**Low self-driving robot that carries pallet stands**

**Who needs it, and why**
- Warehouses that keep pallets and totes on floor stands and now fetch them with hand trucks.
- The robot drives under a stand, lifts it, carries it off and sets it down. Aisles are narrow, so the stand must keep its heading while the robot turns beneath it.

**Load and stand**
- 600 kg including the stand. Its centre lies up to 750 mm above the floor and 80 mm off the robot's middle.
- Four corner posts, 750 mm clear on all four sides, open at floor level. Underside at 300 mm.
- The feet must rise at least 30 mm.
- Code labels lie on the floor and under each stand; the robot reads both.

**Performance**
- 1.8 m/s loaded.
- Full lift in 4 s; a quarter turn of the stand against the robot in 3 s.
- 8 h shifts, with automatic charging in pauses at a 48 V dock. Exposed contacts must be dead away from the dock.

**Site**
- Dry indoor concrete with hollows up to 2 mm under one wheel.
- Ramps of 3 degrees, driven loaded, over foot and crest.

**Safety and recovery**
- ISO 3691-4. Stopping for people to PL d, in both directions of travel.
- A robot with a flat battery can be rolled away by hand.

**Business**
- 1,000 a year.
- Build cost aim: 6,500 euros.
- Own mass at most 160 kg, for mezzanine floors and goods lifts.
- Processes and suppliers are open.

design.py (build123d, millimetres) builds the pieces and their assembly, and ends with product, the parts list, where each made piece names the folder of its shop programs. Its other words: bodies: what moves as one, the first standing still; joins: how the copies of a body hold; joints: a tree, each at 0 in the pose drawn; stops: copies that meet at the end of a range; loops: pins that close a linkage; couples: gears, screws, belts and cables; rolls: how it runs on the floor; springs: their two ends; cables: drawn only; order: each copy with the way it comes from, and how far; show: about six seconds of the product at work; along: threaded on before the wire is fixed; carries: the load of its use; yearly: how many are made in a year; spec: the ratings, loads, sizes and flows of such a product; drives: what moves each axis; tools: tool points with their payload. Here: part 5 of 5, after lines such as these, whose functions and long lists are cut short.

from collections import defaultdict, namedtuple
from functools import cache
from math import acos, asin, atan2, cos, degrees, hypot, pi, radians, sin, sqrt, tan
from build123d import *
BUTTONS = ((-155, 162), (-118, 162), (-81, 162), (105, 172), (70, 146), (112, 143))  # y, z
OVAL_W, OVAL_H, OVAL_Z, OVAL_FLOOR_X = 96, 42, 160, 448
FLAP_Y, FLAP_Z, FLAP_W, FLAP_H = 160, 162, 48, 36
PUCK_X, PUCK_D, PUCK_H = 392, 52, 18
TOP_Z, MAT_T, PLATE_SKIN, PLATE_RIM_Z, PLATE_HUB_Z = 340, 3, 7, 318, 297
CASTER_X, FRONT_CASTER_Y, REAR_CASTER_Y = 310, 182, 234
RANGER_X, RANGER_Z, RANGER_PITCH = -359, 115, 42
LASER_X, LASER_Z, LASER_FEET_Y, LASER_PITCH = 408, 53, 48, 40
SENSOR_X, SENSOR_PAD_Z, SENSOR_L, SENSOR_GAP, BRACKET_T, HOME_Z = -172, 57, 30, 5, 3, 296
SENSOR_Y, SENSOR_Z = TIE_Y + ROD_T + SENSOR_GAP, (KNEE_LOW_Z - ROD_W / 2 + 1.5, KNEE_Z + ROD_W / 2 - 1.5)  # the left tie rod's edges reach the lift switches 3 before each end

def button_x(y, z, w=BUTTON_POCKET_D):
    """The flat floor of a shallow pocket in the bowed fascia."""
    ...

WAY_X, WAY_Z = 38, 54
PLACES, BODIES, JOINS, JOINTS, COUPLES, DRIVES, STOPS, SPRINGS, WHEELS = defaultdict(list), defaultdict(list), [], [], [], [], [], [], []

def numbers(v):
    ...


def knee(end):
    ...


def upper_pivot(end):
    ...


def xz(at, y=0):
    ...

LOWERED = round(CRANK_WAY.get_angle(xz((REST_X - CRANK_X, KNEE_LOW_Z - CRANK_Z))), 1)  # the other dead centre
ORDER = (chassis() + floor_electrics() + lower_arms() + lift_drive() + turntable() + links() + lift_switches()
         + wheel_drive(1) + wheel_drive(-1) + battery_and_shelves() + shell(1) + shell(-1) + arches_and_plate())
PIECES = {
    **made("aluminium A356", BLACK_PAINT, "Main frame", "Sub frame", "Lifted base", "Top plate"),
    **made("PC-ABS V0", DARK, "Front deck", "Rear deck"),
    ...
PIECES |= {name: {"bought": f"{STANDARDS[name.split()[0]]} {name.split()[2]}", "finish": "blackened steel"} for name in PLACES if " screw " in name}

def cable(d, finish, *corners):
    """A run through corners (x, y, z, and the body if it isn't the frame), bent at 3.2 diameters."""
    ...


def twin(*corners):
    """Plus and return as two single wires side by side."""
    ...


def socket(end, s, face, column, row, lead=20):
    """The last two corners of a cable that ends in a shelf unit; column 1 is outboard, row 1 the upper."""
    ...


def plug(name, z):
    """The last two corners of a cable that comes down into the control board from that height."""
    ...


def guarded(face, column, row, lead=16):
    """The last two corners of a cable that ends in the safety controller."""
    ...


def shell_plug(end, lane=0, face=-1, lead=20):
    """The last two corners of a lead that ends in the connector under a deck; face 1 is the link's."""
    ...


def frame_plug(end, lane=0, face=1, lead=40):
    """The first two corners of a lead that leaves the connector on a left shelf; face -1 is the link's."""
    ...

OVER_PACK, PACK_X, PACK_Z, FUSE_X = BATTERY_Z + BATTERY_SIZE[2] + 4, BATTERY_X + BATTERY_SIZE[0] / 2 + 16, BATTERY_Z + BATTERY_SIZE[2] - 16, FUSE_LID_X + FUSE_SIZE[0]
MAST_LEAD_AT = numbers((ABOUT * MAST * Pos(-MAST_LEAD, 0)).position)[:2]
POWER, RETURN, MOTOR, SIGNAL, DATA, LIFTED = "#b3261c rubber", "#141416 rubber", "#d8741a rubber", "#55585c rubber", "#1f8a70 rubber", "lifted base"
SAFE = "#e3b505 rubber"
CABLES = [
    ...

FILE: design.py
    cable(4, SAFE, *socket(-1, -1, 1, 1, 0, 16)[::-1], (-107, -240, 208), (-308, -195, OVER_PACK - 1), (-308, 195, OVER_PACK - 1), (-90, 200, 204), (60, 206, 165), *guarded(-1, -1, 1, 30)),  # right drive, likewise
    cable(4, SAFE, (LASER_X, -38, 67), (LASER_X, -58, 67), (381, -70, 84), (381, -70, 146), (381, 125, 146), (300, 206, 146), *guarded(1, -1, 1, 30)),  # laser: 24 V, return, two OSSDs, field select
    cable(3, SAFE, (-444, -112, 56), (-427, -112, 56), (-427, -100, 112), (-426, 167, 114), (-385, 168, 114), (-350, 172, 165), (-290, 256, 202), (100, 256, 202), *guarded(-1, 1, 0, 29)),  # rear strip
    cable(3, SAFE, (444, 112, 56), (400, 112, 56), (400, 112, 142), (310, 222, 142), *guarded(1, 0, 1, 30)),  # front strip
    cable(7, SIGNAL, *frame_plug(1, 0, -1, 24), (143, 296, 178), (268, 302, 178), (268, 304, 96), (156, 294, 96), (156, 286, 168), (285, 276, 186), *shell_plug(1, 0, 1, 28)),  # link to the front shell
    cable(7, SIGNAL, *frame_plug(-1, 0, -1, 48), (-261, 288, 172), (-146, 298, 172), (-146, 304, 104), (-284, 304, 108), (-280, 284, 186), *shell_plug(-1, 0, 1, 28)),  # link to the rear shell
    cable(3, SAFE, (-362, 240, 150), (-340, 240, 150), (-352, 175, 190), (-352, 168, 203), (-354, 160, 211), (-356, 115, 211), (-376, 115, 211), (-376, 132, 211), *shell_plug(-1, -4)),  # rear stop button
    cable(3, SAFE, *frame_plug(-1, -4, lead=20), (-145, 274, 170), (-110, 262, 202), (94, 262, 202), *guarded(-1, 1, 1, 35)),  # and on from its connector
    cable(3, SAFE, (362, -240, 150), (340, -240, 150), (356, -200, 211), *shell_plug(1, -6)),  # front stop button
    cable(4, SAFE, *frame_plug(1, -4, lead=12), (256, 276, 130), (256, 250, 130), *guarded(1, 0, 0)),  # and on from its connector, with reset and override
    *twin((-369, -283, 165), (-345, -283, 165), (-380, -180, OVER_PACK), (-380, 180, OVER_PACK), (-378, 235, 190), (-345, 283, 165), (-345, 283, 130), (-369, 283, 130)),  # between the rear lights
    *twin((-369, -283, 130), (-340, -283, 130), (-330, -262, 172), (-360, -180, 211), *shell_plug(-1, 2)),  # rear lights
    *twin(*frame_plug(-1, 4, lead=14), (-151, 274, 170), (-110, 268, 199), (100, 268, 199), *plug("rear lights", 199)),  # and on from their connector
    *twin((369, -283, 165), (345, -283, 165), (345, 283, 165), (345, 283, 130), (369, 283, 130)),  # between the front lights
    *twin((369, -283, 130), (340, -283, 130), (330, -262, 172), (360, -190, 211), *shell_plug(1, -2)),  # front lights
    *twin(*frame_plug(1, 6, lead=12), (225, 276, 198), *plug("front lights", 198)),  # and on from their connector
    *[cable(2.5, SIGNAL, (button_x(y, z) - 24, y, z), (362, y, z), (362, y + 15, 208), *shell_plug(1)) for y, z in BUTTONS],  # buttons
    cable(4, SIGNAL, *frame_plug(1, 2, lead=22), (235, 276, 190), *plug("buttons", 190)),  # and on from their connector
    cable(3, DATA, (OVAL_FLOOR_X - 10, 0, OVAL_Z), (366, 0, OVAL_Z), (366, 30, 208), *shell_plug(1, 4)),  # display
    cable(4, DATA, (button_x(FLAP_Y, FLAP_Z, FLAP_W) - 24, FLAP_Y, FLAP_Z), (380, FLAP_Y, FLAP_Z), (368, 125, 180), *shell_plug(1, 5, lead=40)),  # service socket
    cable(2.5, SIGNAL, (PUCK_X, 0, 208), (PUCK_X, 0, 196), (372, 60, 200), *shell_plug(1, 7)),  # puck antenna
    cable(5, DATA, *frame_plug(1, 0, lead=62), (318, 225, 172), *socket(1, -1, 1, 0, 0, 87)),  # these three, on from their connector
    cable(2.5, SIGNAL, (*MAST_LEAD_AT, 226), (*MAST_LEAD_AT, 209), *shell_plug(-1, -1)),  # panel antenna
    cable(2.5, SIGNAL, *frame_plug(-1, 0, lead=9), (-160, 274, 204), (-304, 190, OVER_PACK - 1), (-304, -200, OVER_PACK - 1), (-240, -256, 204), (60, -256, 204), *socket(1, -1, -1, 1, 1)),  # and on from its connector
    cable(4, DATA, (LASER_X, -38, 73), (LASER_X, -66, 73), (386, -85, 90), (386, -100, 148), *socket(1, -1, 1, -1, 0, 70)),  # laser's Ethernet
    cable(4, DATA, (-19, -8, 122), (-44, -8, 122), (-44, -92, 100), (-44, -92, 50), (-10, -122, 50), (WAY_X, -128, WAY_Z), (WAY_X, -177, WAY_Z), (WAY_X, -177, 172), *socket(1, -1, -1, -1, 0, 40)),  # floor camera
    *[cable(2.5, SIGNAL, (SENSOR_X, SENSOR_Y + SENSOR_L, z), (SENSOR_X, SENSOR_Y + SENSOR_L + 11, z), (SENSOR_X + 22, 177, z + 10), (SENSOR_X + 24, 176, 201), (100, 184, 201), *plug("switches", 201))
      for z in SENSOR_Z],  # lift switches
    cable(3, SAFE, (RANGER_X + 9, REAR_CASTER_Y, 112), (-339, REAR_CASTER_Y, 112), (-339, 200, 116), (-300, 186, 198), (90, 188, 198), (90, 222, 120), *guarded(-1, 0, 0)[1:]),  # left range sensor
    cable(3, SAFE, (RANGER_X + 9, -REAR_CASTER_Y, 112), (-339, -REAR_CASTER_Y, 112), (-339, -203, 116), (-316, -203, OVER_PACK - 1), (-316, 186, OVER_PACK - 1), (100, 191, 204), (256, 196, 204),
          (256, 206, 120), *guarded(1, -1, 0)[1:]),  # right range sensor
    cable(2.5, SIGNAL, (404, -108, 58), (400, -108, 150), (335, -70, 154), (335, 170, 156), (290, 186, 195), *plug("sounder", 195)),  # sounder
]

product = {
    "name": "Under-ride pallet lifting robot, 600 kg",
    "yearly": 1000,
    "pieces": PIECES,
    "bodies": dict(BODIES),
    "joins": JOINS,
    "joints": JOINTS,
    "stops": STOPS,
    "loops": [{"between": pair, "at": numbers(xz(at)), "axis": [0, 1, 0]} for pair, at in (
        (["crank rods", "rear lower arms"], knee(-1)), (["tie rods", "front lower arms"], knee(1)),
        (["front upper arms", "lifted base"], upper_pivot(1)), (["side links", "lifted base"], upper_pivot(1)))],
    "couples": COUPLES,
    "springs": SPRINGS,
    "drives": DRIVES,
    "rolls": {"along": [1, 0, 0], "wheels": WHEELS},
    "tools": [{"on": "Top plate-1", "at": [0, 0, TOP_Z], "payload_kg": 600}],
    "carries": [{"on": ["Top plate-1"], "newtons": 5900}],  # the load lies on the mat
    "cables": CABLES,
    "order": ORDER,
    "show": [{"move": {"turntable": -90}, "seconds": 1}, {"move": {"lift": LOWERED, "frame hinge": 0}, "seconds": 1.2}, {"move": {"roll": 250}, "seconds": 1},
             {"move": {"lift": 0, "frame hinge": 0}, "seconds": 1.2}, {"move": {"roll": 500}, "seconds": 1}, {"move": {"turntable": 0}, "seconds": 1}],
    "spec": {"grams": 140000, "size": [940, None, TOP_Z], "volts": 48, "run_hours": 8},
}
